Hand-over note, visit to the joint purchasing office of the regional electricity utilities

The utilities' meter depots open, test and refit meters by hand and cannot find staff for it. They want a bench-mounted four-axis SCARA robot arm for transfer, insertion and screwdriving. The tender is a framework for 200 arms a year, spread over many depots.

**Work**
- Reach 800 mm, payload 10 kg, tool inertia up to 0.15 kg m² about the tool shaft.
- Vertical stroke at least 180 mm. Swing at least 115° either way at the shoulder and 125° at the elbow.
- Tool speed 10 m/s at full reach, 1.1 m/s vertically, 900°/s in rotation, all with full load.
- Repeatability 0.025 mm.
- 14 signal wires and two 6 mm air lines, for the gripper, must end on the outer arm.

**What it must fit**
- Bench plates: four M12 threads, 200 mm fore and aft by 190 mm across, with an 8 mm dowel midway in each fore-and-aft row.
- Grippers clamp on a 25 h7 shaft.
- The depots' control cabinets supply four 220 V three-phase motor circuits, 2 kW of motors in all, plus 24 V and 5 V. Their two plugs are 27 mm in diameter and 75 mm long. Lines leave through the bench behind the arm.
- Shelving limits the height to 900 mm above the bench. Mass at most 55 kg.

**Surroundings and safety**
- Indoors, 5 to 40 °C, light dust, two shifts.
- ISO 10218-1 applies. Fences stand outside the arm's whole reach.
- A raised tool must stay up when power fails, and one person must be able to lower it by hand.
- Exposed plastics to UL 94 V-0.

**Service**
- The depots' own fitters do it, with hand tools. No adjustment between yearly services.
- Any drive must be changeable with the base still bolted down.
- Motors, gears and bearings should be catalogue items, so that spares can be tendered too.

# The design

**What the brief turns into**

1. **The swing sets the loads.** Two equal links of 400 mm give the 800 mm. With shoulder and elbow at 450 and 720°/s, the stretched arm reaches 7.85 × 0.8 + 12.57 × 0.4 = 11.3 m/s. The 10 kg alone then pulls outward with 10 × (0.4 × 7.85² + 0.4 × 20.4²) = 1.9 kN. I estimate the loaded, stretched arm at 15 kg m², so turning at the shoulder alone it holds ½ × 15 × 7.85² = 460 J.

**Getting lift and rotation into the head**

2. **No belts.** The usual head has a combined screw and spline shaft turned by two belts. Belts may need retensioning between yearly services, which the brief rules out. Instead, a ball screw stands 100 mm behind the tool shaft. A bridge on its nut carries the shaft up and down, and a hollow motor and reducer round the shaft turn it through a ball spline.

3. **The lift motor hangs under the arm.** At the top of the stroke the nut reaches 752 mm above the bench. A 32 mm coupling and a 120 mm motor on top would make 904 mm before any bearing, which is over the limit. Hung through the outer link, the motor leaves the cover's top at 766 mm.

4. **Lift drive.** A 400 W motor on a 16 × 20 screw gives 1.27 × 2π / 0.020 × 0.88 = 351 N, and three times that at peak. Load, shaft and bridge weigh 12.6 kg, or 124 N. At 1,300 mm/s the screw turns at 3,900 rpm. A spring-applied brake holds the tool up. Shoulder and elbow need no brake, as gravity does not turn them. With the cabinet's 24 V alone, the brake's release button would be dead in a full power failure. So a battery of 20 NiMH cells behind the base's front plate feeds it too, and a step-up charger on the base board keeps it full. Behind two diodes 20 × 1.2 − 2 × 0.7 = 22.6 V are left, and a 24 V brake that bears 10% less needs 21.6 V. At 0.35 A, 0.75 Ah last about two hours, but once the cells fall below 1.15 V each, the brake gets less than its 21.6 V.

5. **The bridge has no rail.** Peak force on a 100 mm arm tilts it with 105 N m. Two 7004 bearings, back to back with load centres 54 mm apart, take that as about 2 kN of radial load each. A rail would relieve the ball nut, but it would have to be aligned with both shaft and screw. The side load on the nut stays open: its supplier has to confirm the life under it before release, or the rail must come.

6. **Roll drive.** 0.64 N m × 30 × 0.7 gives 13 N m, and the reducer allows 27 N m at peak. The 25 mm shaft must pass through, so the reducer's hub has a bore of 26 and the rotor one of 27.

**Shoulder and elbow that can stop in time**

7. **Reducer sizes.** Both joints use hat-type strain wave units at 50:1, with built-in crossed roller bearings.
   - Shoulder: size 32, 1 kW motor. The motor could give 3.18 × 50 × 0.7 = 111 N m; the reducer limits it to 99 rated and 281 peak. With the elbow still, braking takes 460 / 281 = 1.64 rad, or 94°. Size 25, with 127 N m, would need 207°, so the stretched, loaded arm could never reach top speed within its 260° sweep.
   - Elbow: size 25, 400 W motor, 44 N m rated and 127 peak. From 250 J it brakes in 113°.

8. **Range.** The controller limits the joints to ±130° and ±142°. Fully folded, the tool shaft comes within 800 × sin 19° = 260 mm of the shoulder axis, and its 56 mm stop collar within 232 mm. The round connectors are therefore angled, so that the cabinet's plugs lie along the rear panel, about 28 mm clear.

9. **Stops for slow overruns only.** Steel posts of 24 mm meet urethane pads half a degree beyond the range. A pad absorbs about 7 J, far from 460 J. The fence guards people from a faster overrun, but not the arm; this stays open under ISO 10218-1 below.

**A base that stays bolted down**

10. **Loose seat plate.** If the reducer sat directly in the base's roof, its screws could be reached only from inside the base. So it sits on an 18 mm plate, flush in the roof, held by four M8 screws and two dowels. With the link swung aside, the screws come out, and arm, reducer and motor lift away together.

11. **Extruded base and links.** 200 a year justify dies. A casting would need patterns and cores, and the same seats milled afterwards. The base is 6063-T6, 168 mm wide over a 210 mm foot, with 21 mm sides that take the screws. The links are hollow, with crowned sides; their floors of 18 and 18.5 mm hold the stop posts' threads.

**Lines across two turning joints**

12. **Outside conduit.** Lines through the joints would need hollow motors and reducers there too, and catalogue choice would shrink. A 33 mm conduit arches from base to outer link. It is 900 mm long, as 1,000 mm would rise to about 934 mm above the bench when the arm folds, 34 mm over the limit. It carries three motor cables, a signal trunk, an earth wire, a 16-core user cable and two air tubes. Grommets grip them at both ends, and the three motor cables share one plug in the base.

**Keeping grease in and the fall soft**

13. **Seals.** O-rings close the static joints. On the fast roll rotor, grooved gaps of 0.25 mm replace rubbing seals, which would wear over two shifts.

14. **Buffers.** A released load falling the full stroke brings 12.6 × 9.81 × 0.203 = 25 J, and about 1 J more while the buffers give. Two cellular urethane rings catch it, one under the bridge round the shaft and one under the nut.

**How the pieces are made**
- Base and links: extruded, sawn, milled, powder coated with seats masked. Everything but holes and pockets follows one section.
- End plates and panels: laser cut, flat. Board bracket: laser cut and bent once.
- Three covers: PC-ABS V0, injection moulded, walls 2.5 to 3 mm, draft 0.55 to 1°.
- Flanges, housings, rings and caps: turned 6061-T6. Related seats are bored in one chucking where they must run true.
- Seat plate and bridge: milled 6061-T6.
- Stop blocks and posts, rotor shaft, spacers: C45. The spacers' faces are ground together, so that the bearings keep their preload.
- Output flange and stop collar: stainless 303, as they are bare and handled.
- Bought: motors, reducers, screw, spline, bearings, seals, buffers, connectors, release battery.

**Assembly and service**
1. Fit dowels and earth lugs in the base.
2. On the bench, build both large reducers, the seat plate and the shoulder motor onto the inner link. Lower this into the base.
3. Build the roll reducer and roll motor into the outer link, then lower in the lift drive with its bridge.
4. Push the spline shaft up from below. Fit lock nut, buffer, collar and circlip.
5. Set the outer link on the elbow reducer, screw it from inside, and lower the elbow motor in.
6. Fit posts, harness and boards, screw the release battery to the front plate, and fit the panels. Set the zeros and close the covers.

For service, the elbow motor comes out upward under its cap, and the lift drive upward under the tall cover, once the tool shaft is out of its bridge. The roll motor follows. The release battery comes off with the front plate, once the rear panel is laid back and the battery's lead unplugged from the base board. At the yearly service the fitters press the release button with the mains off and the tool down: if the brake doesn't click, the battery is changed.

**Check against the brief**
- Reach 800 mm, stroke 200 mm used, ±130° and ±142°: met, for 180 mm, ±115° and ±125° asked. A gripper wider than the 56 mm collar needs a keep-out zone round the rear plugs.
- Payload 10 kg: met by the lift, 124 N of 351 N rated. The swing needs reduced speeds in some poses, and spline nut and roll reducer are still unconfirmed (next line).
- 10 m/s at full reach: missed with the shaft down, and narrowly with it raised, which is still to be tested. The drives' top speeds add up to 11.3 m/s, but I estimate that the loaded arm holds about 1,000 J at 10 m/s, and within the joints' ranges peak torque can build up and brake only about (281 × 4.54 + 127 × 4.96) / 2 = 950 J, enough for 10 × √(950 / 1,000) = 9.7 m/s. At 11.3 m/s, even with the shaft raised, the load bends the shaft at the spline nut with at least 1.9 kN × 66 mm = 125 N m; it also tilts the roll reducer's output with at least 230 N m. The suppliers of nut and reducer have to confirm both. Fully lowered, the tip is 269 mm below the spline nut instead of 66, and I expect to halve the speeds. With the elbow at a right angle, the shoulder slows to about 350°/s to stay within the elbow's peak torque.
- 1.1 m/s vertical, 900°/s rotation: met by the drives, 1.3 m/s and 1,000°/s.
- Tool inertia 0.15 kg m²: 27 / 0.15 = 180 rad/s² at best; cycle to be tested.
- Repeatability: to be tested. One encoder step is below 0.001 mm at the tool; the railless bridge is one doubt, the reducers are the other: 0.025 mm at 800 mm is 6.4 arcseconds, which the motors' encoders can't check behind the gears. If either fails, a rail or finer reducers are needed.
- 14 wires, two air lines: met, 16 and two.
- Bench, gripper, 220 V, 2 kW: met, with holes at 200 × 190 mm, 8 H7 dowel holes midway, a 25 h7 shaft and 1,000 + 400 + 400 + 200 = 2,000 W. Plugs: 27 × 75 mm fit in, but the buyer has yet to name their thread and pins.
- Height: about 771 mm over the conduit with the arm straight. As the arm folds, the conduit's ends come closer and its crown rises. Fully folded, they are 245 mm apart, at 379 and 596 mm. As a half circle on upright legs, the 900 mm of conduit reach (379 + 596 + 900 − 385) / 2 + 122 + 17 = 884 mm, only 16 mm under the limit; to be tested. Mass: met, 46 kg of 55.
- 5 to 40 °C, dust, two shifts: to be tested.
- ISO 10218-1: to be assessed. The stops limit no safe space, so the fence is essential. The standard also wants the main axis limited at full load and speed: the controller must have safety-rated limits, or the stops must grow to take 460 J.
- Tool stays up: the brake has to hold 124 × 0.020 / 2π = 0.39 N m; its supplier must still state its torque. Lowering by hand: the battery lets the button release the brake in a full power failure too, with 22.6 V where 21.6 V are needed. If a cold or part-used battery fails at that, it needs 22 cells; how fast the loaded tool then sinks is to be tested.
- V-0 plastics: met by the moulded covers; to be tested for conduit, connectors and urethane pads, which must be ordered in V-0 grades, as none is specified yet.
- No adjustment: none is designed in; a year's wear is to be tested.
- Drives changeable with the base bolted, by hand tools: met, but under the 900 mm shelving the outer arm has to come off at the elbow first for all but the elbow motor, as the tall cover must rise to about 1,100 mm to come off, and the whole arm to about 930 mm. The roll drive is changed as a whole unit, since its rotor is balanced and its hub pressed on. The shoulder drive comes out with the arm, over 30 kg, so two people have to lift it.
- Catalogue items: missed for the roll reducer, made to order for its hollow hub, and for the roll motor, a unit with our own housing and shaft. The elbow reducer needs its supplier's consent to 6,000 rpm; at 5,600 rpm the top speeds would still add up to 11.0 m/s.

**To be done next**

The model that follows has neither the larger drives of point 3 nor a catalogue reducer for the roll axis. All four points hold up its release, as 3 and 4 may change the reducers' seats.
1. Switch the mains off, press the release button and measure how fast the loaded tool sinks. If too fast, the controller's braking resistors must change.
2. Measure the conduit's height with the arm folded, and try its bends over the whole swing. Above 900 mm, its posts must be shortened.
3. Measure the loaded arm's top speed with the shaft raised, about 9.7 m/s at best, and ask the buyer whether that will do, and about half with the shaft down. If not, shoulder reducer, spline, roll reducer and roll motor must grow, and the arm gets heavier.
4. Ask the buyer whether the roll reducer may stay made to order, if the drawings of its hub, coupling and cam, and of the roll motor's made parts, go into the spares tender.

design.py (build123d, millimetres) builds the pieces and their assembly, and ends with product, the parts list, where each made piece names the folder of its shop programs. Its other words: bodies: what moves as one, the first standing still; joins: how the copies of a body hold; joints: a tree, each at 0 in the pose drawn; stops: copies that meet at the end of a range; loops: pins that close a linkage; couples: gears, screws, belts and cables; cables: drawn only; order: each copy with the way it comes from, and how far; show: about six seconds of the product at work; stands: false if it is held, hung or bolted down; mounted: what a wall, door or bench holds; along: threaded on before the wire is fixed; carries: the load of its use; yearly: how many are made in a year; spec: the ratings, loads, sizes and flows of such a product; drives: what moves each axis; tools: tool points with their payload; unit: two parts of one bought reducer or screw. Part 1 of 5:

FILE: design.py
"""Four-axis SCARA robot: 800 mm reach, 10 kg, beltless head. The arm points toward -x, and J1 stands on the origin."""

import math
from functools import cache
from typing import NamedTuple

from build123d import *


# ------------------------------------------------------------------ skeleton
INNER_REACH = 400  # J1 to J2
OUTER_REACH = 400  # J2 to the tool shaft
SCREW_OFFSET = 100  # tool shaft to ball screw
BASE_H = 211
INNER_Z = 247  # underside of the inner link
OUTER_Z = 356  # underside of the outer link
SHOULDER_RANGE, ELBOW_RANGE, ROLL_RANGE = 130, 142, 360  # within these, head and bare shaft clear the base, its conduit and its plugs
LIFT_UP, LIFT_DOWN = 17, 186
SLIP = 0.03  # comes off a spigot that is centred in an H7 bore
GRIP = 0.015  # goes onto a ground journal that a bearing is pressed on (k5)
CAP_NIP = 0.3  # a pair of bearings stands so far over its seat, so that the cap clamps the outer rings
LEAD_IN = 0.5
EDGE_BREAK = 0.4  # on cut edges that a hand meets

# Metric threads: pitch, tap drill, clearance hole, counterbore; ISO 4762 head and key.
PITCH = {3: 0.5, 4: 0.7, 5: 0.8, 6: 1, 8: 1.25}
TAP_DRILL = {3: 2.5, 4: 3.3, 5: 4.2, 6: 5, 8: 6.8}
CLEARANCE = {3: 3.4, 4: 4.5, 5: 5.5, 6: 6.6, 8: 9}
COUNTERBORE = {3: 6, 4: 8, 5: 9, 6: 11, 8: 14}
HEAD = {3: 5.5, 4: 7, 5: 8.5, 6: 10, 8: 13}
HEX_KEY = {3: 2.5, 4: 3, 5: 4, 6: 5, 8: 6}
COUNTERSINK = 2.24  # ISO 10642 head, in diameters
DRILL_POINT, REAM_STOCK = 140, 0.2
UP, DOWN = 1, -1
ON_TOP = (Align.CENTER, Align.CENTER, Align.MIN)
BELOW = (Align.CENTER, Align.CENTER, Align.MAX)


class Holes(NamedTuple):
    """Like holes that start on the face at z and run UP or DOWN from it."""
    name: str
    spots: list
    z: float
    way: int
    d: float
    depth: float  # of the full diameter
    blind: bool = False
    thread: int = 0
    thread_depth: float = 0
    counterbore: float = 0
    counterbore_depth: float = 0
    countersink: float = 0
    ream: float = 0
    ream_depth: float = 0


def clearance(name, spots, z, way, m, depth, sunk=0):
    return Holes(name, spots, z, way, CLEARANCE[m], depth, counterbore=COUNTERBORE[m] if sunk else 0, counterbore_depth=sunk)


def broken(holes):
    """Counterbored holes that lie open to the hand: their mouths are chamfered."""
    return holes._replace(countersink=holes.counterbore + 2 * EDGE_BREAK)


def countersunk(name, spots, z, m):
    return Holes(name, spots, z, DOWN, CLEARANCE[m], z, countersink=COUNTERSINK * m)


def tapped(name, spots, z, way, m, depth):
    return Holes(name, spots, z, way, TAP_DRILL[m], depth + 2 * PITCH[m], blind=True, thread=m, thread_depth=depth)


def tapped_through(name, spots, z, way, m, depth):
    return Holes(name, spots, z, way, TAP_DRILL[m], depth, thread=m, thread_depth=depth)


def reamed(name, spots, z, way, d, depth, blind=True):
    return Holes(name, spots, z, way, round(d - REAM_STOCK, 1), depth + 1.5 * blind, blind=blind, ream=d, ream_depth=depth)


def fine_tapped(name, spots, z, way, d, pitch, depth):
    return Holes(name, spots, z, way, d - pitch, depth, thread=d, thread_depth=depth)


def bolt_circle(pcd, count, first=0, x=0):
    angles = [math.radians(first + k * 360 / count) for k in range(count)]
    return [(x + pcd / 2 * math.cos(a), pcd / 2 * math.sin(a)) for a in angles]


def both_sides(*spots):
    return [(x, side * y) for x, y in spots for side in (-1, 1)]


def shifted(spots, dx, dy=0):
    return [(x + dx, y + dy) for x, y in spots]


# ------------------------------------------------------------------ bought drive units
class Reducer(NamedTuple):
    """Hat-type strain wave unit. z = 0 is the circular spline's face toward the motor; the flexspline's rim lies at z = length."""
    size: int
    ratio: int
    rated: int
    peak: int
    grease: int  # grams, put in as it is assembled; at shoulder and elbow a third of the sealed room, so that 50 K of warming makes 0.2 bar
    top_rpm: int  # of the wave generator, in grease
    hub_d: float  # where the cam floats round it
    oldham_t: float
    cam_d: float  # the flexible bearing's bore
    spline_d: float
    spline_w: float
    outer_d: float
    ring_w: float
    rim_w: float
    length: float
    pitch_d: float
    pilot_d: float
    spline_pcd: float
    output_pcd: float
    m: int
    spline_seal: float  # bores of the two O-rings
    rim_seal: float
    cord: float
    grams: int

    @property
    def spline_spots(self):
        """Twelve of sixteen places: the other four are left for the motor flange's screws."""
        return [spot for k, spot in enumerate(bolt_circle(self.spline_pcd, 16)) if k % 4]

    @property
    def output_spots(self):
        return bolt_circle(self.output_pcd, 12, 15)

    @property
    def ring_z(self):
        return self.length - self.rim_w - self.ring_w

    @property
    def pilot_depth(self):
        return self.rim_w - 2 * DIAPHRAGM


DIAPHRAGM = 0.6
SHOULDER_GEAR = Reducer(32, 50, 99, 281, 80, 4800, 32, 6, 58.9, 110, 14, 142, 22, 3.6, 42, 81, 100, 100, 128, 5, 87, 112, 1.5, 2970)
ELBOW_GEAR = Reducer(25, 50, 51, 127, 40, 6000, 25, 6, 45.2, 85, 10, 110, 17, 3, 34, 63.5, 80, 77, 100, 4, 67, 86, 1.5, 1310)  # ordered for this top speed, which lasts moments only
ROLL_GEAR = Reducer(20, 30, 15, 27, 10, 6500, 28, 4, 35.6, 70, 8.5, 90, 15, 2.4, 29, 51, 64, 62, 81, 3, 54, 70, 1, 810)
CAM_Z = 1.5  # where the flexible bearing begins
OLDHAM_RIM, OLDHAM_TONGUE, OLDHAM_FLOAT = 6, (6, 2), 0.3  # in each reducer the cam centres itself on a coupling
CAM_END_PLAY = 0.2  # to the rim that keeps the cam on its hub; hub, coupling and cam together scatter by 0.14 at worst
SEAL_GROOVE = (1.35, 0.75)  # width and depth, in cords
SPIGOT_CORD, SPIGOT_GROOVE_W, SPIGOT_GROOVE_DEPTH, SPIGOT_GROOVE_Z = 1, 1.4, 0.8, -3
MOTOR_FLANGE_T, MOTOR_FLANGE_SPIGOT = 10, 6


class Servo(NamedTuple):
    """AC servo motor. z = 0 is the flange's face; the shaft points to +z."""
    watts: int
    torque: float
    frame: float
    corner_d: float
    flange_t: float
    length: float
    spigot: float
    pcd: float
    m: int
    shaft: float
    shaft_l: float
    key: tuple  # DIN 6885 A: width, length, depth in the shaft
    end_m: int
    brake_l: float
    grams: int

    @property
    def spots(self):
        return bolt_circle(self.pcd, 4, 45)

    @property
    def stator_l(self):
        return self.length - self.brake_l - ENCODER_L

    @property
    def key_z(self):
        return self.shaft_l - 3 - self.key[1] / 2


SPIGOT_L, SHAFT_COLLAR, ENCODER_L, BRAKE_GRAMS = 3, 5, 22, 450
SHOULDER_SERVO = Servo(1000, 3.18, 80, 104, 8, 140, 70, 90, 6, 19, 35, (6, 20, 3.5), 6, 0, 3300)
ELBOW_SERVO = Servo(400, 1.27, 60, 79, 6, 98, 50, 70, 4, 14, 30, (5, 16, 3), 5, 0, 1300)
LIFT_SERVO = Servo(400, 1.27, 60, 79, 6, 120, 50, 70, 4, 14, 30, (), 0, 24, 1750)


class Plug(NamedTuple):
    """The nose's section. The longer a kind, the narrower it is: so each is too long or too wide for the sockets of the others."""
    length: float
    width: float
    corner: float
    rating: str

    @property
    def body(self):
        return self.length + 2 * PLUG_WALL, self.width + 2 * PLUG_WALL


PLUGS = {
    "power": Plug(12, 10, 0.5, "3 poles and earth, 250 V 15 A"), "encoder": Plug(14, 8.5, 1, "6 poles and screen, 30 V 1 A"),
    "brake": Plug(11, 11, 5, "2 poles, 50 V 2 A"), "harness": Plug(18, 7, 0.5, "12 poles, 250 V 5 A, 15 A peak"),
}
PLUG_WALL, PLUG_H, PLUG_NOSE, PLUG_KEY, PLUG_BOOT = 2, 9, 5, (2, 3), 6
SOCKET_T, SOCKET_H, SOCKET_OFFSET, SOCKET_FOOT = PLUG_NOSE + PLUG_WALL, 3, 8, 2


class Bearing(NamedTuple):
    bore: float
    outside: float
    width: float
    balls: int


SCREW_BEARING = Bearing(15, 32, 9, 11)  # 7002
SHAFT_BEARING = Bearing(20, 42, 12, 13)  # 7004
ROTOR_BEARING = Bearing(35, 47, 7, 18)  # 6807 with C3 clearance, as its thin inner ring is pressed on

# ------------------------------------------------------------------ base
BASE_FRONT, BASE_REAR = -74, 163  # ends of the extrusion
BASE_W, FOOT_W, FOOT_T = 168, 210, 17
BASE_SIDE, BASE_ROOF = 21, 26  # walls
BASE_CORNER, BASE_INNER_CORNER, FOOT_CORNER = 5, 6, 1.5
RIB_FIRST, RIB_PITCH, RIB_COUNT, RIB_GROOVE = 23, 5, 10, (2.5, 1)
BASE_MIDDLE = (BASE_FRONT + BASE_REAR) / 2
FOOT_PITCH = (200, 190)
WASHER_RELIEF = (3.2, 1.5)  # the lowest groove, in which the foot bolts' ISO 7089 M12 washers lie flat: height and depth
FRONT_PLATE_T, PANEL_T, PLATE_INSET = 4, 4, 0.5
BASE_END_SPOTS = [(y, z) for y in (-72, 72) for z in (10, BASE_H - 10)]
BASE_POST_X = 142
POST_THREAD, POST_PITCH, POST_THREAD_L = 32, 1.5, 12  # M32 x 1.5

# ------------------------------------------------------------------ shoulder
# The reducer's seat is a plate that lies flush in the base's roof. With the link swung off its four screws, arm, reducer and motor lift out together.
SHOULDER_SEAT_SIZE, SHOULDER_SEAT_X, SHOULDER_SEAT_H, SEAM = (160, 154, 10), 20, 18, 0.25  # length, width and corner
SHOULDER_POCKET = tuple(size + k * SEAM for size, k in zip(SHOULDER_SEAT_SIZE, (2, 2, 1)))
SHOULDER_BORE, SHOULDER_FLANGE_D, SHOULDER_OPENING = 82, 110, 113  # the wave generator passes the bore, and the motor's flange the roof's opening
SHOULDER_SEAT_Z = BASE_H - SHOULDER_SEAT_H
SHOULDER_SEAT_FLOOR = INNER_Z - SHOULDER_GEAR.length - SHOULDER_SEAT_Z
SHOULDER_SEAT_SPOTS, SEAT_DOWEL_SPOTS, TRANSPORT_SPOTS = both_sides((-50, 68), (74, 68)), both_sides((30, 70)), both_sides((146, 68))
SHOULDER_FLANGE_SPOTS = bolt_circle(SHOULDER_GEAR.spline_pcd, 4)
PILOT_RECESS, PILOT_WALL = 4, 8
HUB_PROUD = 0.5  # the wave generator stands so far over the motor's shaft, so that the washer clamps it
SHOULDER_WASHER, ELBOW_WASHER = (28, 4), (22, 3)


class Stop(NamedTuple):
    """A post under the moving link, and the curved block whose pads it meets on either side."""
    reach: float
    post_r: float
    post_l: float
    inner_r: float
    outer_r: float
    height: float
    screw_angle: float
    sunk: float
    dowel_angles: tuple

    @property
    def pad_angle(self):
        """The pads' faces stand square to the post's way, so far from the block's middle."""
        return 180 - self.reach - STOP_MARGIN - math.degrees(math.asin(STOP_POST_D / 2 / self.post_r))

    def on_arc(self, *angles):
        return [bolt_circle(self.inner_r + self.outer_r, 1, angle)[0] for angle in angles]

    @property
    def spots(self):
        return self.on_arc(-self.screw_angle, self.screw_angle)

    @property
    def dowel_spots(self):
        return self.on_arc(*self.dowel_angles)


# The stops end a slow overrun and keep the harness from winding up; they limit no safe space, and the guard stands outside the arm's whole reach.
# The controller keeps each axis slow enough to brake before the end of its range: at top speed the loaded arm has 460 J (shoulder) or 250 J (elbow).
# A pad takes up about 7 J, the loaded arm at 55 (shoulder) or 120 degrees a second. At peak torque the stops bear 3.2 and 1.8 kN; post and block hold about 25 kN.
STOP_POST_D, STOP_POST_KEY, STOP_POST_SOCKET = 24, 12, 10
STOP_COLLAR_D, STOP_POST_SEAT, STOP_THREAD, STOP_PITCH, STOP_RELIEF = 30, 4, 20, 1.5, (17.7, 2.5)  # M20 x 1.5, through the link's floor
STOP_PAD, STOP_MARGIN = (20, 8, 18), 0.5  # width, thickness and height; degrees beyond the range
DOWEL_D, DOWEL_L = 6, 20
DOWEL_PRESS, DOWEL_SLIP = 5.98, 6.02  # reamers
SHOULDER_STOP = Stop(SHOULDER_RANGE, 88, 30, 73, 93, 22, 25, 6, (-12, 12))
ELBOW_STOP = Stop(ELBOW_RANGE, 73, 25, 57, 79, 20, 9, 3, (0,))


# ------------------------------------------------------------------ links
class Link(NamedTuple):
    """Extruded beam with crowned sides. Its origin lies on the joint that carries it, in its underside."""
    front: float
    rear: float
    height: float
    edge_w: float
    crown_w: float
    room_w: float
    floor: float
    roof: float
    screw_y: float

    @property
    def end_spots(self):
        low, high = END_SCREW_INSET, self.height - END_SCREW_INSET
        return [(-self.screw_y, low), (0, low), (self.screw_y, low), (self.screw_y, high), (-self.screw_y, high)]


END_PLATE_T, END_SCREW_INSET, LINK_CORNER, ROOM_CORNER = 3, 5, 2, 4
INNER = Link(-459, 68, 82, 138, 154, 128, 18, 15, 66)
OUTER = Link(-458, 75, 69, 107, 124, 96, 18.5, 10, 50.5)
OUTER_SEAT = 18  # milled seats on the outer link's floor
ROLL_X, LIFT_X = -OUTER_REACH, SCREW_OFFSET - OUTER_REACH  # along the outer link
ARM_POST_X, USER_X, AIR_X, AIR_Y = -89, -137, -168, 30
ELBOW_RECESS = ELBOW_GEAR.length - (OUTER_Z - INNER_Z - INNER.height)
ELBOW_BORE, ELBOW_OPENING, ELBOW_FLANGE_D = 65, 90, 86
ELBOW_FLANGE_SPOTS = bolt_circle(ELBOW_GEAR.spline_pcd, 4)
LIFT_OPENING = (66, 95, 12)  # length, width, corner
CABLE_OPENING, CABLE_OPENING_AT, EDGE_GUARD_T, EDGE_GUARD_LIP = (38, 56, 9), (-228, -14), 1, 1.5
USER_CUTOUT = (16, 36, 3.5)
UNION_THREAD, UNION_PITCH = 12, 1  # M12 x 1, for the air unions and the brake release button

# ------------------------------------------------------------------ roll axis; heights count from the outer link's underside
ROLL_RECESS, ROLL_BORE, ROLL_OPENING = 9, 52, 93
OUTER_SEATS = [(0, ELBOW_GEAR, ELBOW_RECESS, ELBOW_BORE, ELBOW_OPENING), (ROLL_X, ROLL_GEAR, ROLL_RECESS, ROLL_BORE, ROLL_OPENING)]
ROLL_FLANGE_D, ROLL_PCD = 92, 84
SHIELD_T, SHIELD_SPIGOT, SHIELD_REGISTER, BEARING_LIP = 14, 5, 2, 44
ROLL_HOUSING_Z = OUTER_SEAT + SHIELD_T
ROLL_HOUSING_D, ROLL_HOUSING_H, ROLL_HOUSING_FLANGE, ROLL_HOUSING_ROOF = 76, 48, 6, 3
WAVE_WASHER, WAVE_WASHER_H, WAVE_WASHER_FREE = (46.6, 42, 0.7), 2, 3.5  # outside, bore, strip; as fitted; free
STATOR_D, STATOR_BORE, STATOR_L, WINDING_L, WINDING_RIM, AIR_GAP, MAGNET_BORE, MAGNET_L = 70, 51, 18, 5, 2, 0.6, 40, 22
STATOR_SLOTS, MAGNET_POLES, ROLL_WATTS, ROLL_TORQUE = 18, 20, 200, 0.64
STATOR_Z = ROLL_HOUSING_Z + 9
LOWER_BEARING_Z = ROLL_HOUSING_Z - ROTOR_BEARING.width
UPPER_BEARING_Z = ROLL_HOUSING_Z + ROLL_HOUSING_H - ROLL_HOUSING_ROOF - WAVE_WASHER_H - ROTOR_BEARING.width
# The rotor's bore runs true with its journals. With its magnets on, it is balanced in two planes to ISO 21940 G 2.5 at 5000 rpm (3 g mm),
# by spot drilling the collar above the magnets and the land under them; the spots are left out
ROTOR_TOP, ROTOR_BORE, ROTOR_NOSE, ROTOR_COLLAR = 102, 27, 32, 44
# The roll reducer is made to order: a size 20 gear with a hollow hub that passes the spline shaft. The hub is pressed onto the rotor's nose,
# above the coupling, and only its thin sleeve goes through the cam. The cam's float takes up the 0.1 that the fits of link and shield add up to.
GENERATOR_HUB, GENERATOR_BORE, GENERATOR_TUBE, GENERATOR_END, CAM_W = 40, 26, 32, -11, 8
HUB_SHOULDER, ROTOR_END, HUB_GRIP = 24, 14, 0.03  # the hub's top, the nose's end in it, and its press (p5 in H6)
ROLL_KEY, ROLL_KEY_Z = (2, 6, 1.2), 19  # a small key, for the thin wall
# Nothing rubs on the fast side: grooved gaps round hub and tube keep the grease in, and the flange's boss stands round the tube as a dam.
SEAL_GAP, GREASE_GROOVE, GREASE_GROOVES_Z = 0.25, (1.2, 0.8), (20.5, 18, 15.5, -5, -7.5, -10)  # grooves: width and depth
ROLL_ENCODER_D, ROLL_ENCODER_H, ROLL_ENCODER_HUB = 52, 16, 40
ROLL_ENCODER_SPOTS = bolt_circle(62, 2, 90)
ROLL_LEAD_ANGLE, ROLL_SOCKET_R, ROLL_SOCKET_EARS = 45, 33.5, [(-12, -2.5), (12, -2.5)]  # the motor's socket stands over its lead
ROLL_SOCKET_PLACE = Rot(0, 0, ROLL_LEAD_ANGLE - 90) * Pos(0, ROLL_SOCKET_R)
ROLL_SOCKET_SPOTS = [tuple((ROLL_SOCKET_PLACE * Pos(*ear)).position)[:2] for ear in ROLL_SOCKET_EARS]
ROLL_LEAD_SPOT, LEAD_BUSH = bolt_circle(60, 1, ROLL_LEAD_ANGLE)[0], (7.5, 6, 13)  # outside, bore, length
OUTPUT_T, OUTPUT_BOSS_D, OUTPUT_BOSS_H = 15, 46, 18
OUTPUT_Z = ROLL_RECESS - ROLL_GEAR.length - OUTPUT_T

# ------------------------------------------------------------------ ball spline; heights as above
SHAFT_D, SHAFT_BORE, SHAFT_TIP = 25, 14, -155
SHAFT_FLAT = (28, 40, 1)  # from the tip, to, deep
SPLINE_GROOVE_R, SPLINE_GROOVE_DEPTH, SPLINE_GROOVES = 2, 1.5, 4
SPLINE_NUT_D, SPLINE_NUT_Z, SPLINE_NUT_L, SPLINE_FLANGE_D, SPLINE_FLANGE_T = 42, -72, 60, 62, 7
SPLINE_SPOTS = bolt_circle(52, 4)
COLLAR_D, COLLAR_T, COLLAR_SLIT, COLLAR_SCREW_X, COLLAR_SEAT = 56, 14, 2, 19.5, 8
COLLAR_BUFFER = (SPLINE_NUT_D, 27, 10)  # outside, bore, thickness: the sleeve's end, which the collar squeezes by 4 at top speed
COLLAR_Z = SPLINE_NUT_Z - COLLAR_BUFFER[2] - LIFT_UP - COLLAR_T
CIRCLIP_T, CIRCLIP_GROOVE, CIRCLIP_GROOVE_W, COLLAR_RECESS = 1.2, 23.9, 1.3, (35, 1.5)  # DIN 471 25 x 1.2, sunk in the collar that it backs
CIRCLIP_SEAT = COLLAR_Z + COLLAR_RECESS[1]

# ------------------------------------------------------------------ lift axis; heights as above
LIFT_HOUSING_Z, LIFT_HOUSING_H = 53, 72
LIFT_PILOT_D, LIFT_FLANGE_D, LIFT_FLANGE_T, LIFT_NECK_D, LIFT_CHAMBER_D, LIFT_LIP_D, LIFT_LIP_T = 80, 97, 8, 56, 40, 28, 4
LIFT_WINDOW, LIFT_WINDOW_Z = (30, 14, 5.5), 38
LIFT_FLANGE_SPOTS, LIFT_CAP_SPOTS = bolt_circle(88.5, 2, 55) + bolt_circle(88.5, 2, 125), bolt_circle(44, 4, 45)
# Two cellular buffers end the way down together: one round the shaft for load, shaft and bridge (12.6 kg), one under the nut for screw and rotor (as 5 kg).
# Their faces are as these masses, so that the blow doesn't tilt the bridge. The full load, falling the whole stroke (26 J), squeezes them by 10.5: 3.6 and 1.4 kN.
SHAFT_BUFFER, LIFT_BUFFER = (58, 42, 20), (32, 20, 20)  # outside, bore, height
LIFT_CAP_T, LIFT_CAP_RELIEF, LIFT_BUFFER_RECESS = 7, 1, 4
BUFFER_SEAT_T, PILLAR_L, PILLAR_FLATS, PILLAR_STUD, PILLAR_SPOTS = 7, 22, 7, 8, bolt_circle(66, 3)  # the shaft's buffer stands over the roll encoder
BUFFER_SEAT_Z = ROLL_HOUSING_Z + ROLL_HOUSING_H + PILLAR_L
SCREW_Z = LIFT_HOUSING_Z + LIFT_HOUSING_H + CAP_NIP  # the ball screw's shoulder
SCREW_D, SCREW_LEAD, SCREW_L, SCREW_JOURNAL_L, SCREW_END_D, SCREW_END_L = 16, 20, 278, 28, 10, 13
# The bridge has no rail: shaft and screw share its moment. The screw's journal bends with 37 MPa at rated force and 112 at peak,
# which puts 1.9 kN on each of its bearings, whose static rating is 3.2 kN.
SCREW_COLLAR, SCREW_FILLET = (19, 2), 0.3  # the shoulder's diameter and height, and the radius at its foot
SCREW_LOCK_NUT, SHAFT_LOCK_NUT = (15, 24, 8), (20, 30, 8)  # fine thread, outside, height
TAKE_UP, THREAD_RELIEF = 2, (1.6, 1.5)  # each plain journal ends so far inside its bearings, at a relief: off the diameter, and width
COUPLING_D, COUPLING_L, COUPLING_Z, COUPLING_SCREW_Y, COUPLING_SCREW_Z, COUPLING_SEAT = 32, 32, 65, 11, 6, 5
NUT_D, NUT_L, NUT_FLANGE_D, NUT_FLANGE_T, NUT_FLATS = 32, 45, 53, 10, 38
NUT_SPOTS = bolt_circle(42, 2, 60) + bolt_circle(42, 2, 120)
NUT_Z = SCREW_Z + LIFT_CAP_T - LIFT_BUFFER_RECESS + LIFT_BUFFER[2] + LIFT_DOWN  # its lower end; the flange lies on the bridge
BRIDGE_T, BRIDGE_ARM_T, BRIDGE_STEP_X = 56, NUT_L - NUT_FLANGE_T, 32  # the boss round the bearings, and the arm to the nut
BRIDGE_W, BRIDGE_TAIL, BRIDGE_CORNER, BRIDGE_LIP_D = 58, NUT_FLATS / 2, 10, 37  # the tail stays 3 off the cover
BRIDGE_Z = NUT_Z + BRIDGE_ARM_T - BRIDGE_T
BRIDGE_POCKET, BRIDGE_POCKET_X, BRIDGE_POCKET_DEPTH = (42, 40, 9), 55, 29
BRIDGE_CAP_T, BRIDGE_CAP_SPOTS = 5, bolt_circle(50, 4, 45)
# The shaft's bearings stand back to back on spacers of one length, their load centres 54 apart.
SPACER_L, INNER_SPACER, OUTER_SPACER = 28, (26, SHAFT_BEARING.bore + 0.1), (SHAFT_BEARING.outside - 0.1, BRIDGE_LIP_D)  # outside, bore
SHAFT_STACK, SCREW_STACK = 2 * SHAFT_BEARING.width + SPACER_L, 2 * SCREW_BEARING.width
BRIDGE_SEAT = SHAFT_STACK - CAP_NIP
SHAFT_SHOULDER = BRIDGE_Z + BRIDGE_T - BRIDGE_SEAT
SHAFT_RELIEF_Z, SCREW_RELIEF_Z = SHAFT_SHOULDER + SHAFT_STACK - TAKE_UP, TAKE_UP - SCREW_STACK - THREAD_RELIEF[1]
SHAFT_TOP = SHAFT_SHOULDER + SHAFT_STACK + 10

# ------------------------------------------------------------------ covers; each counts from its axis, on the link's face
COVER_WALL, CAP_WALL = 3, 2.5
COVER_COVE = COVER_WALL / 2  # inside the tall cover, where its walls meet the roof and the plinth's ledge
TOWER_DRAFT, CAP_DRAFT = 0.55, 1  # upright faces lean in from the link, where the sizes hold
PLINTH = (-54, 207, 104, 20)  # front, rear, width, height
PLINTH_CORNERS = (11, 5)
TOWER_H, TOWER_REAR, TOWER_EDGE, TOWER_CORNER = 341, 128, 6, 10
STEP_H, STEP_REAR = 108, 199
SKIRT_FRONT, SKIRT_W, SKIRT_CORNER = -51, 98, 22
SKIRT_H, SKIRT_SWEEP_X, SKIRT_SWEEP = 45, -20, (87, 135)  # a quarter ellipse rises from this x
BAND_FRONT, BAND_W = -40, 85
BAND_SWEEP = [(-20, 97), (-11, 100), (2, 114), (16, 142), (26, 179), (32, 220), (36, 283), (39, TOWER_H)]
NOSE_FRONT, NOSE_W, NOSE_CORNER = -37.5, 81, 18
NOSE_SLOPE = (45, 6)  # the top falls from this x, by so much at the front
COVER_SPOTS = both_sides((-46, 44), (201, 44))
INSERT_D, INSERT_L, COVER_BOSS_D = 5, 6, 11
CAP_FRONT, CAP_REAR, CAP_W, CAP_H = -51, 54, 97, 68
CAP_NOSE_W, CAP_CHEEK, CAP_NAPE, CAP_EDGE, CAP_BLEND = 28, -27, 22, 8, 5
CAP_BROW, CAP_BROW_BLEND = (36, -31), 18  # it slopes from this height on the nose to this x on the top
CAP_RIM = (58, 104, 11, 6)  # rear, width, height, corner
CAP_SPOTS = both_sides((-45, 46), (52, 28))
CAP_FLUTE, CAP_BOSS_D = 8, 10  # the flutes let a driver down to the rear screws
POT_D, POT_FLATS, POT_H, POT_EDGE, POT_CORNER = 102, 81, 75, 5, 8
POT_FLANGE = (84, 103, 9, 4)  # length, width, thickness, corner
POT_SPOTS = both_sides((-36, 45), (36, 45))

# ------------------------------------------------------------------ conduit and electrics
CONDUIT_D, POST_D, POST_BORE = 33, 42, 26
CONDUIT_ARCH = [(114, 487, 115), (51, 580, 132), (0, 630, 140), (-129, 712, 154), (-257, 752, 173), (-385, 737, 203), (-453, 686, 231)]  # x, z and heading; 900 long, so that it stays under the shelving when the arm folds
BASE_POST_L, ARM_POST_L, POST_RING = 116, 123, (46, 4)
FITTING_D, FITTING_L = 47, 48
MOTOR_CABLE_D, TRUNK_D, USER_CABLE_D, AIR_TUBE_D, EARTH_WIRE_D = 6, 8, 6.5, 6, 3
LANE_CIRCLE = 17.2  # in the conduit, seven lines lie round the signal trunk
LANE_D = {"user": USER_CABLE_D, "far air": AIR_TUBE_D, "earth": EARTH_WIRE_D, "roll": MOTOR_CABLE_D, "elbow": MOTOR_CABLE_D, "lift": MOTOR_CABLE_D,
          "near air": AIR_TUBE_D, "trunk": TRUNK_D}
LANES = dict(zip(LANE_D, [*bolt_circle(LANE_CIRCLE, 7), (0, 0)]))
GROMMET_L, GROMMET_SQUEEZE = 8, 1.2  # in each post the fitting squeezes a slit grommet onto the harness
USER_HOUSING, USER_HOOD, USER_INSERT = (21, 54, 18), (18, 40, 25), (14, 34, 8)
USER_SPOTS = both_sides((0, 23.5))
# The rear panel from behind: across (y) and up (z).
# The folded arm brings the stop collar within 232 of J1, right behind the base. So the round connectors are angled: the controller's plugs (27 x 75)
# lie along the panel, within 205 of J1. All outside lines go down through the bench within 225, and a tool wider than the collar is kept out of there by the controller.
PANEL_POWER, PANEL_SIGNAL, ROUND_THREAD, ROUND_D = (-46, 110), (-46, 81), 20, 27
ROUND_RISE, ROUND_BARREL, ROUND_REACH = 18, 23, 30  # the barrel's axis over the panel, its M23 thread, and its mouth
ROUND_NUT, UNION_NUT, PANEL_NUT_T = 24, 15, 3  # across flats, and thickness
PANEL_USER, PANEL_AIR, PANEL_EARTH = (34, 52), [(20, 29), (48, 29)], (-50, 165)
PANEL_BOARD, PANEL_BATTERY, PANEL_HARNESS = (30, 120), (-32, 42), (-16, 112)
HARNESS_FOOT, HARNESS_SPOTS = (26, 16), [(-9.5, 0), (9.5, 0)]
ARM_EARTH, BASE_EARTHS = (-256, -36), [(4, -46), (34, 0), (4, 46)]  # the base's lugs and their driver pass the roof's opening
BOARD_T, STANDOFF_L = 1.6, 10
BASE_BOARD, HEAD_BOARD = (60, 84), (48, 76)
BASE_BOARD_SOCKETS = {"controller": (0, 27), "trunk": (0, -27), "shoulder": (-14, 12), "first cell": (16, -13), "second cell": (-16, -13),
                      "release battery": (-20, 28)}
HEAD_BOARD_SOCKETS = {"trunk": (0, -25), "elbow": (11, 13), "lift": (-11, 13), "roll": (0, 26), "brake": (-14, -12), "release": (14, -12)}
BOARD_SOCKET_H = 6
BRACKET_T, BRACKET_R, BRACKET_FOOT, BRACKET_H, BRACKET_AT, BRACKET_BOARD_Z = 2, 2, 20, 98, (-232, 39), 60
BRACKET_SPOTS = [(-14, -13), (14, -13)]
CELL_D, CELL_L, CELL_PITCH, HOLDER = 14.5, 50, 22, (58, 40, 2)  # ER14505
HOLDER_SPOTS = [(-18, 0), (18, 0)]
# The release battery hangs inside the front plate, before the shoulder motor: width, height and depth of its case and of its ears.
RELEASE_BATTERY, RELEASE_EAR, RELEASE_BATTERY_Z = (56, 94, 24), (12, 116, 2), 95
RELEASE_BATTERY_SPOTS = [(0, -53), (0, 53)]


def board_spots(size):
    return both_sides((4 - size[0] / 2, size[1] / 2 - 4), (size[0] / 2 - 4, size[1] / 2 - 4))


def user_spots(at):
    """The user connector's screws on the rear panel, where it lies across."""
    return [(at[0] + y, at[1] + x) for x, y in USER_SPOTS]


# ------------------------------------------------------------------ holes of the made pieces
FOOT_HOLES = Holes("foot bolts M12", both_sides(*[(BASE_MIDDLE + s * FOOT_PITCH[0] / 2, FOOT_PITCH[1] / 2) for s in (-1, 1)]), 0, UP, 13, FOOT_T)
FOOT_DOWELS = reamed("foot dowels 8 H7", both_sides((BASE_MIDDLE, FOOT_PITCH[1] / 2)), 0, UP, 8, FOOT_T, blind=False)
BASE_EARTH_HOLES = tapped_through("earth screws", BASE_EARTHS, 0, UP, 4, FOOT_T)
BASE_TOP_HOLES = [
    tapped("reducer seat", SHOULDER_SEAT_SPOTS, SHOULDER_SEAT_Z, DOWN, 8, 14),
    reamed("reducer seat's dowels", SEAT_DOWEL_SPOTS, SHOULDER_SEAT_Z, DOWN, DOWEL_PRESS, DOWEL_L / 2),
    tapped("transport brackets", TRANSPORT_SPOTS, BASE_H, DOWN, 8, 16),
]
BASE_END_HOLES = tapped("end plates", BASE_END_SPOTS, 0, DOWN, 4, 10)
FRONT_PLATE_HOLES = countersunk("screws", BASE_END_SPOTS, FRONT_PLATE_T, 4)
FRONT_PLATE_THREADS = tapped_through("release battery", shifted(RELEASE_BATTERY_SPOTS, 0, RELEASE_BATTERY_Z), FRONT_PLATE_T, DOWN, 3, FRONT_PLATE_T)
PANEL_HOLES = [
    clearance("screws", BASE_END_SPOTS, PANEL_T, DOWN, 4, PANEL_T),
    clearance("standoffs", shifted(board_spots(BASE_BOARD), *PANEL_BOARD), PANEL_T, DOWN, 3, PANEL_T),
    Holes("round connectors", [PANEL_POWER, PANEL_SIGNAL], PANEL_T, DOWN, ROUND_THREAD + 0.4, PANEL_T),
    Holes("air unions", PANEL_AIR, PANEL_T, DOWN, UNION_THREAD + 0.4, PANEL_T),
]
PANEL_THREADS = [
    tapped_through("user connector, battery holder and harness socket",
                   user_spots(PANEL_USER) + shifted(HOLDER_SPOTS, *PANEL_BATTERY) + shifted(HARNESS_SPOTS, *PANEL_HARNESS), PANEL_T, DOWN, 3, PANEL_T),
    tapped_through("earth screw", [PANEL_EARTH], PANEL_T, DOWN, 4, PANEL_T),
]
SHOULDER_SEAT_HOLES = [
    broken(clearance("screws to the base", SHOULDER_SEAT_SPOTS, SHOULDER_SEAT_H, DOWN, 8, SHOULDER_SEAT_H, sunk=10)),
    clearance("circular spline", SHOULDER_GEAR.spline_spots, 0, UP, 5, SHOULDER_SEAT_FLOOR, sunk=5.5),
    tapped_through("motor flange", SHOULDER_FLANGE_SPOTS, 0, UP, 5, SHOULDER_SEAT_FLOOR),
    reamed("dowels to the base F7", SEAT_DOWEL_SPOTS, SHOULDER_SEAT_H, DOWN, DOWEL_SLIP, SHOULDER_SEAT_H, blind=False),
    tapped_through("stop block", SHOULDER_STOP.spots, SHOULDER_SEAT_H, DOWN, 8, SHOULDER_SEAT_H),
    reamed("stop block's dowels", SHOULDER_STOP.dowel_spots, SHOULDER_SEAT_H, DOWN, DOWEL_PRESS, DOWEL_L / 2),
]
SHOULDER_FLANGE_HOLES = [
    clearance("screws to the reducer seat", SHOULDER_FLANGE_SPOTS, MOTOR_FLANGE_T, DOWN, 5, MOTOR_FLANGE_T),
    tapped_through("motor", SHOULDER_SERVO.spots, MOTOR_FLANGE_T, DOWN, 6, MOTOR_FLANGE_T),
]
INNER_HOLES = [
    tapped("shoulder reducer", SHOULDER_GEAR.output_spots, 0, UP, 5, 11),
    fine_tapped("stop post", [(-SHOULDER_STOP.post_r, 0)], STOP_POST_SEAT, UP, STOP_THREAD, STOP_PITCH, INNER.floor - STOP_POST_SEAT),
    tapped("elbow reducer", shifted(ELBOW_GEAR.output_spots, -INNER_REACH), INNER.height, DOWN, 4, 10.5),
    tapped_through("stop block", shifted(ELBOW_STOP.spots, -INNER_REACH), INNER.height, DOWN, 8, INNER.roof),
    reamed("stop block's dowel", shifted(ELBOW_STOP.dowel_spots, -INNER_REACH), INNER.height, DOWN, DOWEL_PRESS, DOWEL_L / 2),
]
ELBOW_SPLINE_HOLES = clearance("elbow spline", ELBOW_GEAR.spline_spots, OUTER_SEAT, DOWN, 4, OUTER_SEAT - ELBOW_RECESS, sunk=4.5)
ROLL_SPLINE_HOLES = clearance("roll spline", shifted(ROLL_GEAR.spline_spots, ROLL_X), OUTER_SEAT, DOWN, 3, OUTER_SEAT - ROLL_RECESS, sunk=3.5)
COVER_SCREW_HOLES = broken(clearance("tall cover", shifted(COVER_SPOTS, ROLL_X), 0, UP, 4, OUTER.floor + ROOM_CORNER, sunk=5))
OUTER_HOLES = [
    ELBOW_SPLINE_HOLES,
    ROLL_SPLINE_HOLES,
    COVER_SCREW_HOLES,
    clearance("tall cover", COVER_SCREW_HOLES.spots, OUTER.height, DOWN, 4, OUTER.roof + ROOM_CORNER),
    tapped_through("elbow motor flange", ELBOW_FLANGE_SPOTS, ELBOW_RECESS, UP, 4, OUTER_SEAT - ELBOW_RECESS),
    tapped_through("roll motor", bolt_circle(ROLL_PCD, 4, 22.5, ROLL_X), 0, UP, 4, OUTER_SEAT),
    fine_tapped("stop post", [(-ELBOW_STOP.post_r, 0)], STOP_POST_SEAT, UP, STOP_THREAD, STOP_PITCH, OUTER.floor - STOP_POST_SEAT),
    tapped("lift motor cover", shifted(POT_SPOTS, LIFT_X), 0, UP, 3, 8),
    tapped_through("lift housing", shifted(LIFT_FLANGE_SPOTS, LIFT_X), OUTER.height, DOWN, 4, OUTER.roof),
    tapped_through("board bracket and earth screw", [*shifted(BRACKET_SPOTS, *BRACKET_AT), ARM_EARTH], OUTER.height, DOWN, 4, OUTER.roof),
    tapped("elbow cap and user connector", CAP_SPOTS + shifted(USER_SPOTS, USER_X), OUTER.height, DOWN, 3, 7),
]
OUTER_UNION_SPOTS = [(AIR_X, -AIR_Y), (AIR_X, 0), (AIR_X, AIR_Y)]
ELBOW_FLANGE_HOLES = [
    clearance("screws to the link", ELBOW_FLANGE_SPOTS, MOTOR_FLANGE_T, DOWN, 4, MOTOR_FLANGE_T),
    tapped_through("motor", ELBOW_SERVO.spots, MOTOR_FLANGE_T, DOWN, 4, MOTOR_FLANGE_T),
]
SHIELD_HOLES = [
    clearance("screws to the link", bolt_circle(ROLL_PCD, 4, 22.5), SHIELD_T, DOWN, 4, SHIELD_T),
    tapped_through("housing", bolt_circle(ROLL_PCD, 4, 67.5), SHIELD_T, DOWN, 4, SHIELD_T),
]
ROLL_HOUSING_HOLES = [
    clearance("flange", SHIELD_HOLES[0].spots + SHIELD_HOLES[1].spots, ROLL_HOUSING_FLANGE, DOWN, 4, ROLL_HOUSING_FLANGE),
    tapped("encoder and socket", ROLL_ENCODER_SPOTS + ROLL_SOCKET_SPOTS, ROLL_HOUSING_H, DOWN, 3, 7),
    tapped("buffer seat's pillars", PILLAR_SPOTS, ROLL_HOUSING_H, DOWN, 4, PILLAR_STUD + 1.5),
    Holes("motor lead", [ROLL_LEAD_SPOT], ROLL_HOUSING_H, DOWN, LEAD_BUSH[0], LEAD_BUSH[2]),
]
OUTPUT_HOLES = [
    broken(clearance("reducer", ROLL_GEAR.output_spots, 0, UP, 3, OUTPUT_T, sunk=3.5)),
    tapped("spline nut", SPLINE_SPOTS, SPLINE_FLANGE_T, UP, 4, 6.2),  # blind, for the grease lies behind them
]
LIFT_HOUSING_FLANGE_Z = OUTER.height - LIFT_HOUSING_Z
LIFT_HOUSING_HOLES = [
    clearance("screws to the link", LIFT_FLANGE_SPOTS, LIFT_HOUSING_FLANGE_Z + LIFT_FLANGE_T, DOWN, 4, LIFT_FLANGE_T),
    tapped("bearing cap", LIFT_CAP_SPOTS, LIFT_HOUSING_H, DOWN, 4, 9),
    tapped("motor", LIFT_SERVO.spots, 0, UP, 4, 11.5),
]
LIFT_CAP_HOLES = clearance("screws", LIFT_CAP_SPOTS, LIFT_CAP_T, DOWN, 4, LIFT_CAP_T, sunk=4.5)
BUFFER_SEAT_HOLES = clearance("screws", PILLAR_SPOTS, BUFFER_SEAT_T, DOWN, 4, BUFFER_SEAT_T)
BRIDGE_HOLES = [
    tapped("bearing cap", BRIDGE_CAP_SPOTS, BRIDGE_T, DOWN, 3, 8),
    tapped("ball nut", shifted(NUT_SPOTS, SCREW_OFFSET), BRIDGE_T, DOWN, 4, 11.5),
]
BRIDGE_CAP_HOLES = clearance("screws", BRIDGE_CAP_SPOTS, BRIDGE_CAP_T, DOWN, 3, BRIDGE_CAP_T)
CAP_HOLES = clearance("screws", CAP_SPOTS, CAP_RIM[2], DOWN, 3, CAP_RIM[2], sunk=5)
POT_HOLES = clearance("screws", POT_SPOTS, POT_FLANGE[2], DOWN, 3, POT_FLANGE[2], sunk=3)
BRACKET_FOOT_HOLES = clearance("foot", BRACKET_SPOTS, BRACKET_T, DOWN, 4, BRACKET_T)
BRACKET_BOARD_HOLES = clearance("standoffs", shifted(board_spots(HEAD_BOARD), 0, BRACKET_BOARD_Z), 0, UP, 3, BRACKET_T)


def link_end_holes(link):
    return tapped("end plates", link.end_spots, 0, DOWN, 3, 8)


def end_plate_holes(link):
    return countersunk("screws", link.end_spots, END_PLATE_T, 3)


def end_planes(front, rear):
    """The two cut ends of an extrusion, each looking outward."""
    return Plane((front, 0, 0), x_dir=(0, -1, 0), z_dir=(-1, 0, 0)), Plane((rear, 0, 0), x_dir=(0, 1, 0), z_dir=(1, 0, 0))


def stop_block_holes(stop):
    return clearance("screws M8", stop.spots, stop.height, DOWN, 8, stop.height, sunk=stop.sunk)


def stop_dowel_holes(stop):
    return reamed("dowels F7", stop.dowel_spots, 0, UP, DOWEL_SLIP, DOWEL_L / 2 + 1)


# ------------------------------------------------------------------ features
def drill(*tables, on=Plane.XY):
    """Cuts the holes out of the part that is being built."""
    for holes in tables:
        mouths = [on.location * Location((x, y, holes.z), (180 * (holes.way == UP), 0, 0)) for x, y in holes.spots]
        with Locations(*mouths):
            Cylinder(holes.d / 2, holes.depth, align=BELOW, mode=Mode.SUBTRACT)
            if holes.thread:
                Cylinder(holes.thread / 2, holes.thread_depth, align=BELOW, mode=Mode.SUBTRACT)
            if holes.counterbore:
                Cylinder(holes.counterbore / 2, holes.counterbore_depth, align=BELOW, mode=Mode.SUBTRACT)
            if holes.ream:
                Cylinder(holes.ream / 2, holes.ream_depth, align=BELOW, mode=Mode.SUBTRACT)
            if holes.countersink:
                Cone(0, holes.countersink / 2, holes.countersink / 2, align=BELOW, mode=Mode.SUBTRACT)
            if holes.blind:
                with Locations((0, 0, -holes.depth)):
                    Cone(0, holes.d / 2, holes.d / 2 / math.tan(math.radians(DRILL_POINT / 2)), align=BELOW, mode=Mode.SUBTRACT)


def recess(x, z, way, d, depth, lead_in=LEAD_IN):
    """Cuts a round seat with a lead-in chamfer out of the part that is being built."""
    with Locations(Location((x, 0, z), (180 * (way == UP), 0, 0))):
        Cylinder(d / 2, depth, align=BELOW, mode=Mode.SUBTRACT)
        if lead_in:
            Cone(d / 2, d / 2 + lead_in, lead_in, align=BELOW, mode=Mode.SUBTRACT)


def window(plane, at, size, depth):
    """Cuts a rounded opening into the plane, out of the part that is being built."""
    with BuildSketch(plane) as outline:
        with Locations(at):
            RectangleRounded(*size)
    extrude(outline.sketch, amount=-depth, mode=Mode.SUBTRACT)


def end_edges(prism, axis):
    """The edges round its first and its last face along the axis."""
    faces = prism.faces().sort_by(axis)
    return faces[0].edges() + faces[-1].edges()


def cut_length(outline, section, front, rear):
    """Adds a length of extrusion to the part that is being built, with the edges broken round the outline of both ends."""
    length = extrude(Plane.YZ.offset(front) * outline, amount=rear - front)
    chamfer(end_edges(length, Axis.X), EDGE_BREAK)
    extrude(Plane.YZ.offset(front) * (outline - section), amount=rear - front, dir=(1, 0, 0), mode=Mode.SUBTRACT)


def corners(profile):
    """The (radius, z) corners of a turned section that is given as (diameter, z) or (diameter, z, chamfer)."""
    points, out = [Vector(p[0] / 2, p[1]) for p in profile], []
    for k, (here, given) in enumerate(zip(points, profile)):
        neighbours = (points[k - 1], points[(k + 1) % len(points)])
        out += [here + (other - here).normalized() * given[2] for other in neighbours] if len(given) > 2 else [here]
    return [(p.X, p.Y) for p in out]


def turned(profile):
    with BuildSketch(Plane.XZ) as section:
        Polygon(*corners(profile), align=None)
    return section.sketch


def ring(outside, bore, low, high, edge=LEAD_IN):
    return [(bore, low, edge), (outside, low, edge), (outside, high, edge), (bore, high, edge)]


class Groove(NamedTuple):
    name: str
    d: float
    low: float
    width: float
    outside: float  # of the diameter that it is cut into


def spigot_groove(seat):
    return Groove("O-ring groove", seat - 2 * SPIGOT_GROOVE_DEPTH, SPIGOT_GROOVE_Z - SPIGOT_GROOVE_W / 2, SPIGOT_GROOVE_W, seat)


def turned_part(profile, *tables, grooves=()):
    with BuildPart() as part:
        revolve(turned(profile), axis=Axis.Z)
        for _, d, low, width, outside in grooves:
            revolve(turned([(d, low), (outside + 1, low), (outside + 1, low + width), (d, low + width)]), axis=Axis.Z, mode=Mode.SUBTRACT)
        drill(*tables)
    return part.part


def plate(outline, thickness, *tables):
    with BuildPart() as part:
        extrude(outline, amount=thickness)
        drill(*tables)
    return part.part


# ------------------------------------------------------------------ base
def base_outline():
    with BuildSketch() as outline:
        Rectangle(BASE_W, BASE_H, align=(Align.CENTER, Align.MIN))
        fillet(outline.vertices().group_by(Axis.Y)[-1], BASE_CORNER)
        RectangleRounded(FOOT_W, FOOT_T, FOOT_CORNER, align=(Align.CENTER, Align.MIN))
    return outline.sketch


def base_section():
    with BuildSketch() as section:
        add(base_outline())
        with Locations((-BASE_W / 2, FOOT_T), (BASE_W / 2, FOOT_T)):
            RectangleRounded(2 * WASHER_RELIEF[1], WASHER_RELIEF[0], 0.4, align=(Align.CENTER, Align.MIN), mode=Mode.SUBTRACT)
        with Locations(*[(side * BASE_W / 2, RIB_FIRST + k * RIB_PITCH) for side in (-1, 1) for k in range(RIB_COUNT)]):
            RectangleRounded(2 * RIB_GROOVE[1], RIB_GROOVE[0], 0.5, mode=Mode.SUBTRACT)
        with Locations((0, FOOT_T)):
            RectangleRounded(BASE_W - 2 * BASE_SIDE, BASE_H - BASE_ROOF - FOOT_T, BASE_INNER_CORNER, align=(Align.CENTER, Align.MIN), mode=Mode.SUBTRACT)
    return section.sketch


def make_base_housing():
    with BuildPart() as base:
        cut_length(base_outline(), base_section(), BASE_FRONT, BASE_REAR)
        window(Plane.XY.offset(BASE_H), (SHOULDER_SEAT_X, 0), SHOULDER_POCKET, SHOULDER_SEAT_H)
        chamfer(base.faces().sort_by(Axis.Z)[-1].inner_wires()[0].edges(), EDGE_BREAK)
        recess(0, SHOULDER_SEAT_Z, DOWN, SHOULDER_OPENING, BASE_ROOF - SHOULDER_SEAT_H)
        recess(BASE_POST_X, BASE_H, DOWN, POST_THREAD, BASE_ROOF, lead_in=0)
        drill(FOOT_HOLES, FOOT_DOWELS, BASE_EARTH_HOLES, *BASE_TOP_HOLES)
        for end in end_planes(BASE_FRONT, BASE_REAR):
            drill(BASE_END_HOLES, on=end)
    return base.part

def base_plate_outline():
    with BuildSketch() as outline:
        with Locations((0, BASE_H / 2)):
            RectangleRounded(BASE_W - 4 * PLATE_INSET, BASE_H - 4 * PLATE_INSET, BASE_CORNER)
    return outline.sketch


def make_front_plate():
    return plate(base_plate_outline(), FRONT_PLATE_T, FRONT_PLATE_HOLES, FRONT_PLATE_THREADS)


def rear_panel_outline():
    with BuildSketch() as outline:
        add(base_plate_outline())
        with Locations(PANEL_USER):
            RectangleRounded(*USER_CUTOUT, rotation=90, mode=Mode.SUBTRACT)
    return outline.sketch


def make_rear_panel():
    return plate(rear_panel_outline(), PANEL_T, *PANEL_HOLES, *PANEL_THREADS)


# ------------------------------------------------------------------ shoulder and elbow
def motor_flange_profile(servo, outside, seat):
    """The spigot goes into the reducer's seat, and the motor's O-ring lies in the step at the bore's mouth."""
    step, floor = servo.spigot + 2 * SEAL_GROOVE[0] * SPIGOT_CORD, MOTOR_FLANGE_T - SEAL_GROOVE[1] * SPIGOT_CORD
    return [(servo.spigot, -MOTOR_FLANGE_SPIGOT, LEAD_IN), (seat - SLIP, -MOTOR_FLANGE_SPIGOT, LEAD_IN), (seat - SLIP, 0), (outside, 0, LEAD_IN),
            (outside, MOTOR_FLANGE_T, LEAD_IN), (step, MOTOR_FLANGE_T), (step, floor), (servo.spigot, floor, 0.3)]


SHOULDER_FLANGE = motor_flange_profile(SHOULDER_SERVO, SHOULDER_FLANGE_D, SHOULDER_BORE)
ELBOW_FLANGE = motor_flange_profile(ELBOW_SERVO, ELBOW_FLANGE_D, ELBOW_BORE)


def pilot_ring_profile(gear):
    return ring(gear.pilot_d - SLIP, gear.pilot_d - 2 * PILOT_WALL, 0, PILOT_RECESS + gear.pilot_depth)


def washer_profile(size, servo):
    return ring(size[0], CLEARANCE[servo.end_m], 0, size[1], 0.3)


def stop_post_profile(stop, link):
    """From the tip up: post, collar and stud. The collar's face lies at z = 0."""
    collar, tip, end = STOP_COLLAR_D - SLIP, -STOP_POST_SEAT - stop.post_l, link.floor - STOP_POST_SEAT
    return [(0, tip), (STOP_POST_D, tip, 1), (STOP_POST_D, -STOP_POST_SEAT), (collar, -STOP_POST_SEAT, 0.3), (collar, 0, LEAD_IN), (STOP_THREAD, 0), (STOP_THREAD, end, 1), (0, end)]


STOP_POST_GROOVE = Groove("thread relief", STOP_RELIEF[0], 0, STOP_RELIEF[1], STOP_THREAD)


def stop_post_hole(stop):
    return Holes("socket", [(0, 0)], -STOP_POST_SEAT - stop.post_l, UP, STOP_POST_KEY, STOP_POST_SOCKET + 2, blind=True)


def stop_post(stop, link):
    socket_hole = stop_post_hole(stop)
    with BuildPart() as post:
        add(turned_part(stop_post_profile(stop, link), socket_hole, grooves=[STOP_POST_GROOVE]))
        with BuildSketch(Plane.XY.offset(socket_hole.z)):
            RegularPolygon(STOP_POST_KEY / 2, 6, major_radius=False)
        extrude(amount=STOP_POST_SOCKET, mode=Mode.SUBTRACT)
    return post.part


def stop_block_outline(stop):
    """Its ends lie a pad's thickness behind the pads' faces."""
    apex = STOP_PAD[1] / math.sin(math.radians(stop.pad_angle))
    with BuildSketch() as outline:
        Circle(stop.outer_r)
        Circle(stop.inner_r, mode=Mode.SUBTRACT)
        Polygon((apex, 0), *both_sides(*bolt_circle(4 * stop.outer_r, 1, stop.pad_angle, apex)), align=None, mode=Mode.INTERSECT)
        fillet([v for v in outline.vertices() if abs(v.Y) > 1], 1)
    return outline.sketch


def shoulder_seat_outline():
    with BuildSketch() as outline:
        with Locations((SHOULDER_SEAT_X, 0)):
            RectangleRounded(*SHOULDER_SEAT_SIZE)
    return outline.sketch


def make_shoulder_reducer_seat():
    with BuildPart() as seat:
        extrude(shoulder_seat_outline(), amount=SHOULDER_SEAT_H)
        chamfer(end_edges(seat, Axis.Z), EDGE_BREAK)
        recess(0, SHOULDER_SEAT_H, DOWN, SHOULDER_GEAR.spline_d, SHOULDER_SEAT_H - SHOULDER_SEAT_FLOOR)
        recess(0, SHOULDER_SEAT_FLOOR, DOWN, SHOULDER_BORE, SHOULDER_SEAT_FLOOR)
        recess(0, 0, UP, SHOULDER_BORE, SHOULDER_SEAT_FLOOR)
        drill(*SHOULDER_SEAT_HOLES)
    return seat.part


def make_shoulder_motor_flange():
    return turned_part(SHOULDER_FLANGE, *SHOULDER_FLANGE_HOLES, grooves=[spigot_groove(SHOULDER_BORE)])


def make_shoulder_pilot_ring():
    return turned_part(pilot_ring_profile(SHOULDER_GEAR))


def make_shoulder_end_washer():
    return turned_part(washer_profile(SHOULDER_WASHER, SHOULDER_SERVO))


def make_shoulder_stop_post():
    return stop_post(SHOULDER_STOP, INNER)


def make_shoulder_stop_block():
    return plate(stop_block_outline(SHOULDER_STOP), SHOULDER_STOP.height, stop_block_holes(SHOULDER_STOP), stop_dowel_holes(SHOULDER_STOP))


def make_elbow_motor_flange():
    return turned_part(ELBOW_FLANGE, *ELBOW_FLANGE_HOLES, grooves=[spigot_groove(ELBOW_BORE)])


def make_elbow_pilot_ring():
    return turned_part(pilot_ring_profile(ELBOW_GEAR))


def make_elbow_end_washer():
    return turned_part(washer_profile(ELBOW_WASHER, ELBOW_SERVO))


def make_elbow_stop_post():
    return stop_post(ELBOW_STOP, OUTER)


def make_elbow_stop_block():
    return plate(stop_block_outline(ELBOW_STOP), ELBOW_STOP.height, stop_block_holes(ELBOW_STOP), stop_dowel_holes(ELBOW_STOP))


# ------------------------------------------------------------------ links
def link_outline(link, inset=0):
    edge, crown, low, high = link.edge_w / 2 - inset, link.crown_w / 2 - inset, inset, link.height - inset
    with BuildSketch() as outline:
        with BuildLine():
            Line((-edge, low), (edge, low))
            ThreePointArc((edge, low), (crown, link.height / 2), (edge, high))
            Line((edge, high), (-edge, high))
            ThreePointArc((-edge, high), (-crown, link.height / 2), (-edge, low))
        make_face()
        fillet(outline.vertices(), LINK_CORNER)
    return outline.sketch


def link_section(link):
    with BuildSketch() as section:
        add(link_outline(link))
        with Locations((0, link.floor)):
            RectangleRounded(link.room_w, link.height - link.floor - link.roof, ROOM_CORNER, align=(Align.CENTER, Align.MIN), mode=Mode.SUBTRACT)
    return section.sketch


def make_inner_link():
    with BuildPart() as link:
        cut_length(link_outline(INNER), link_section(INNER), INNER.front, INNER.rear)
        recess(0, 0, UP, SHOULDER_GEAR.pilot_d, PILOT_RECESS)
        recess(-INNER_REACH, INNER.height, DOWN, ELBOW_GEAR.pilot_d, PILOT_RECESS)
        recess(-SHOULDER_STOP.post_r, 0, UP, STOP_COLLAR_D, STOP_POST_SEAT)
        drill(*INNER_HOLES)
        for end in end_planes(INNER.front, INNER.rear):
            drill(link_end_holes(INNER), on=end)
    return link.part
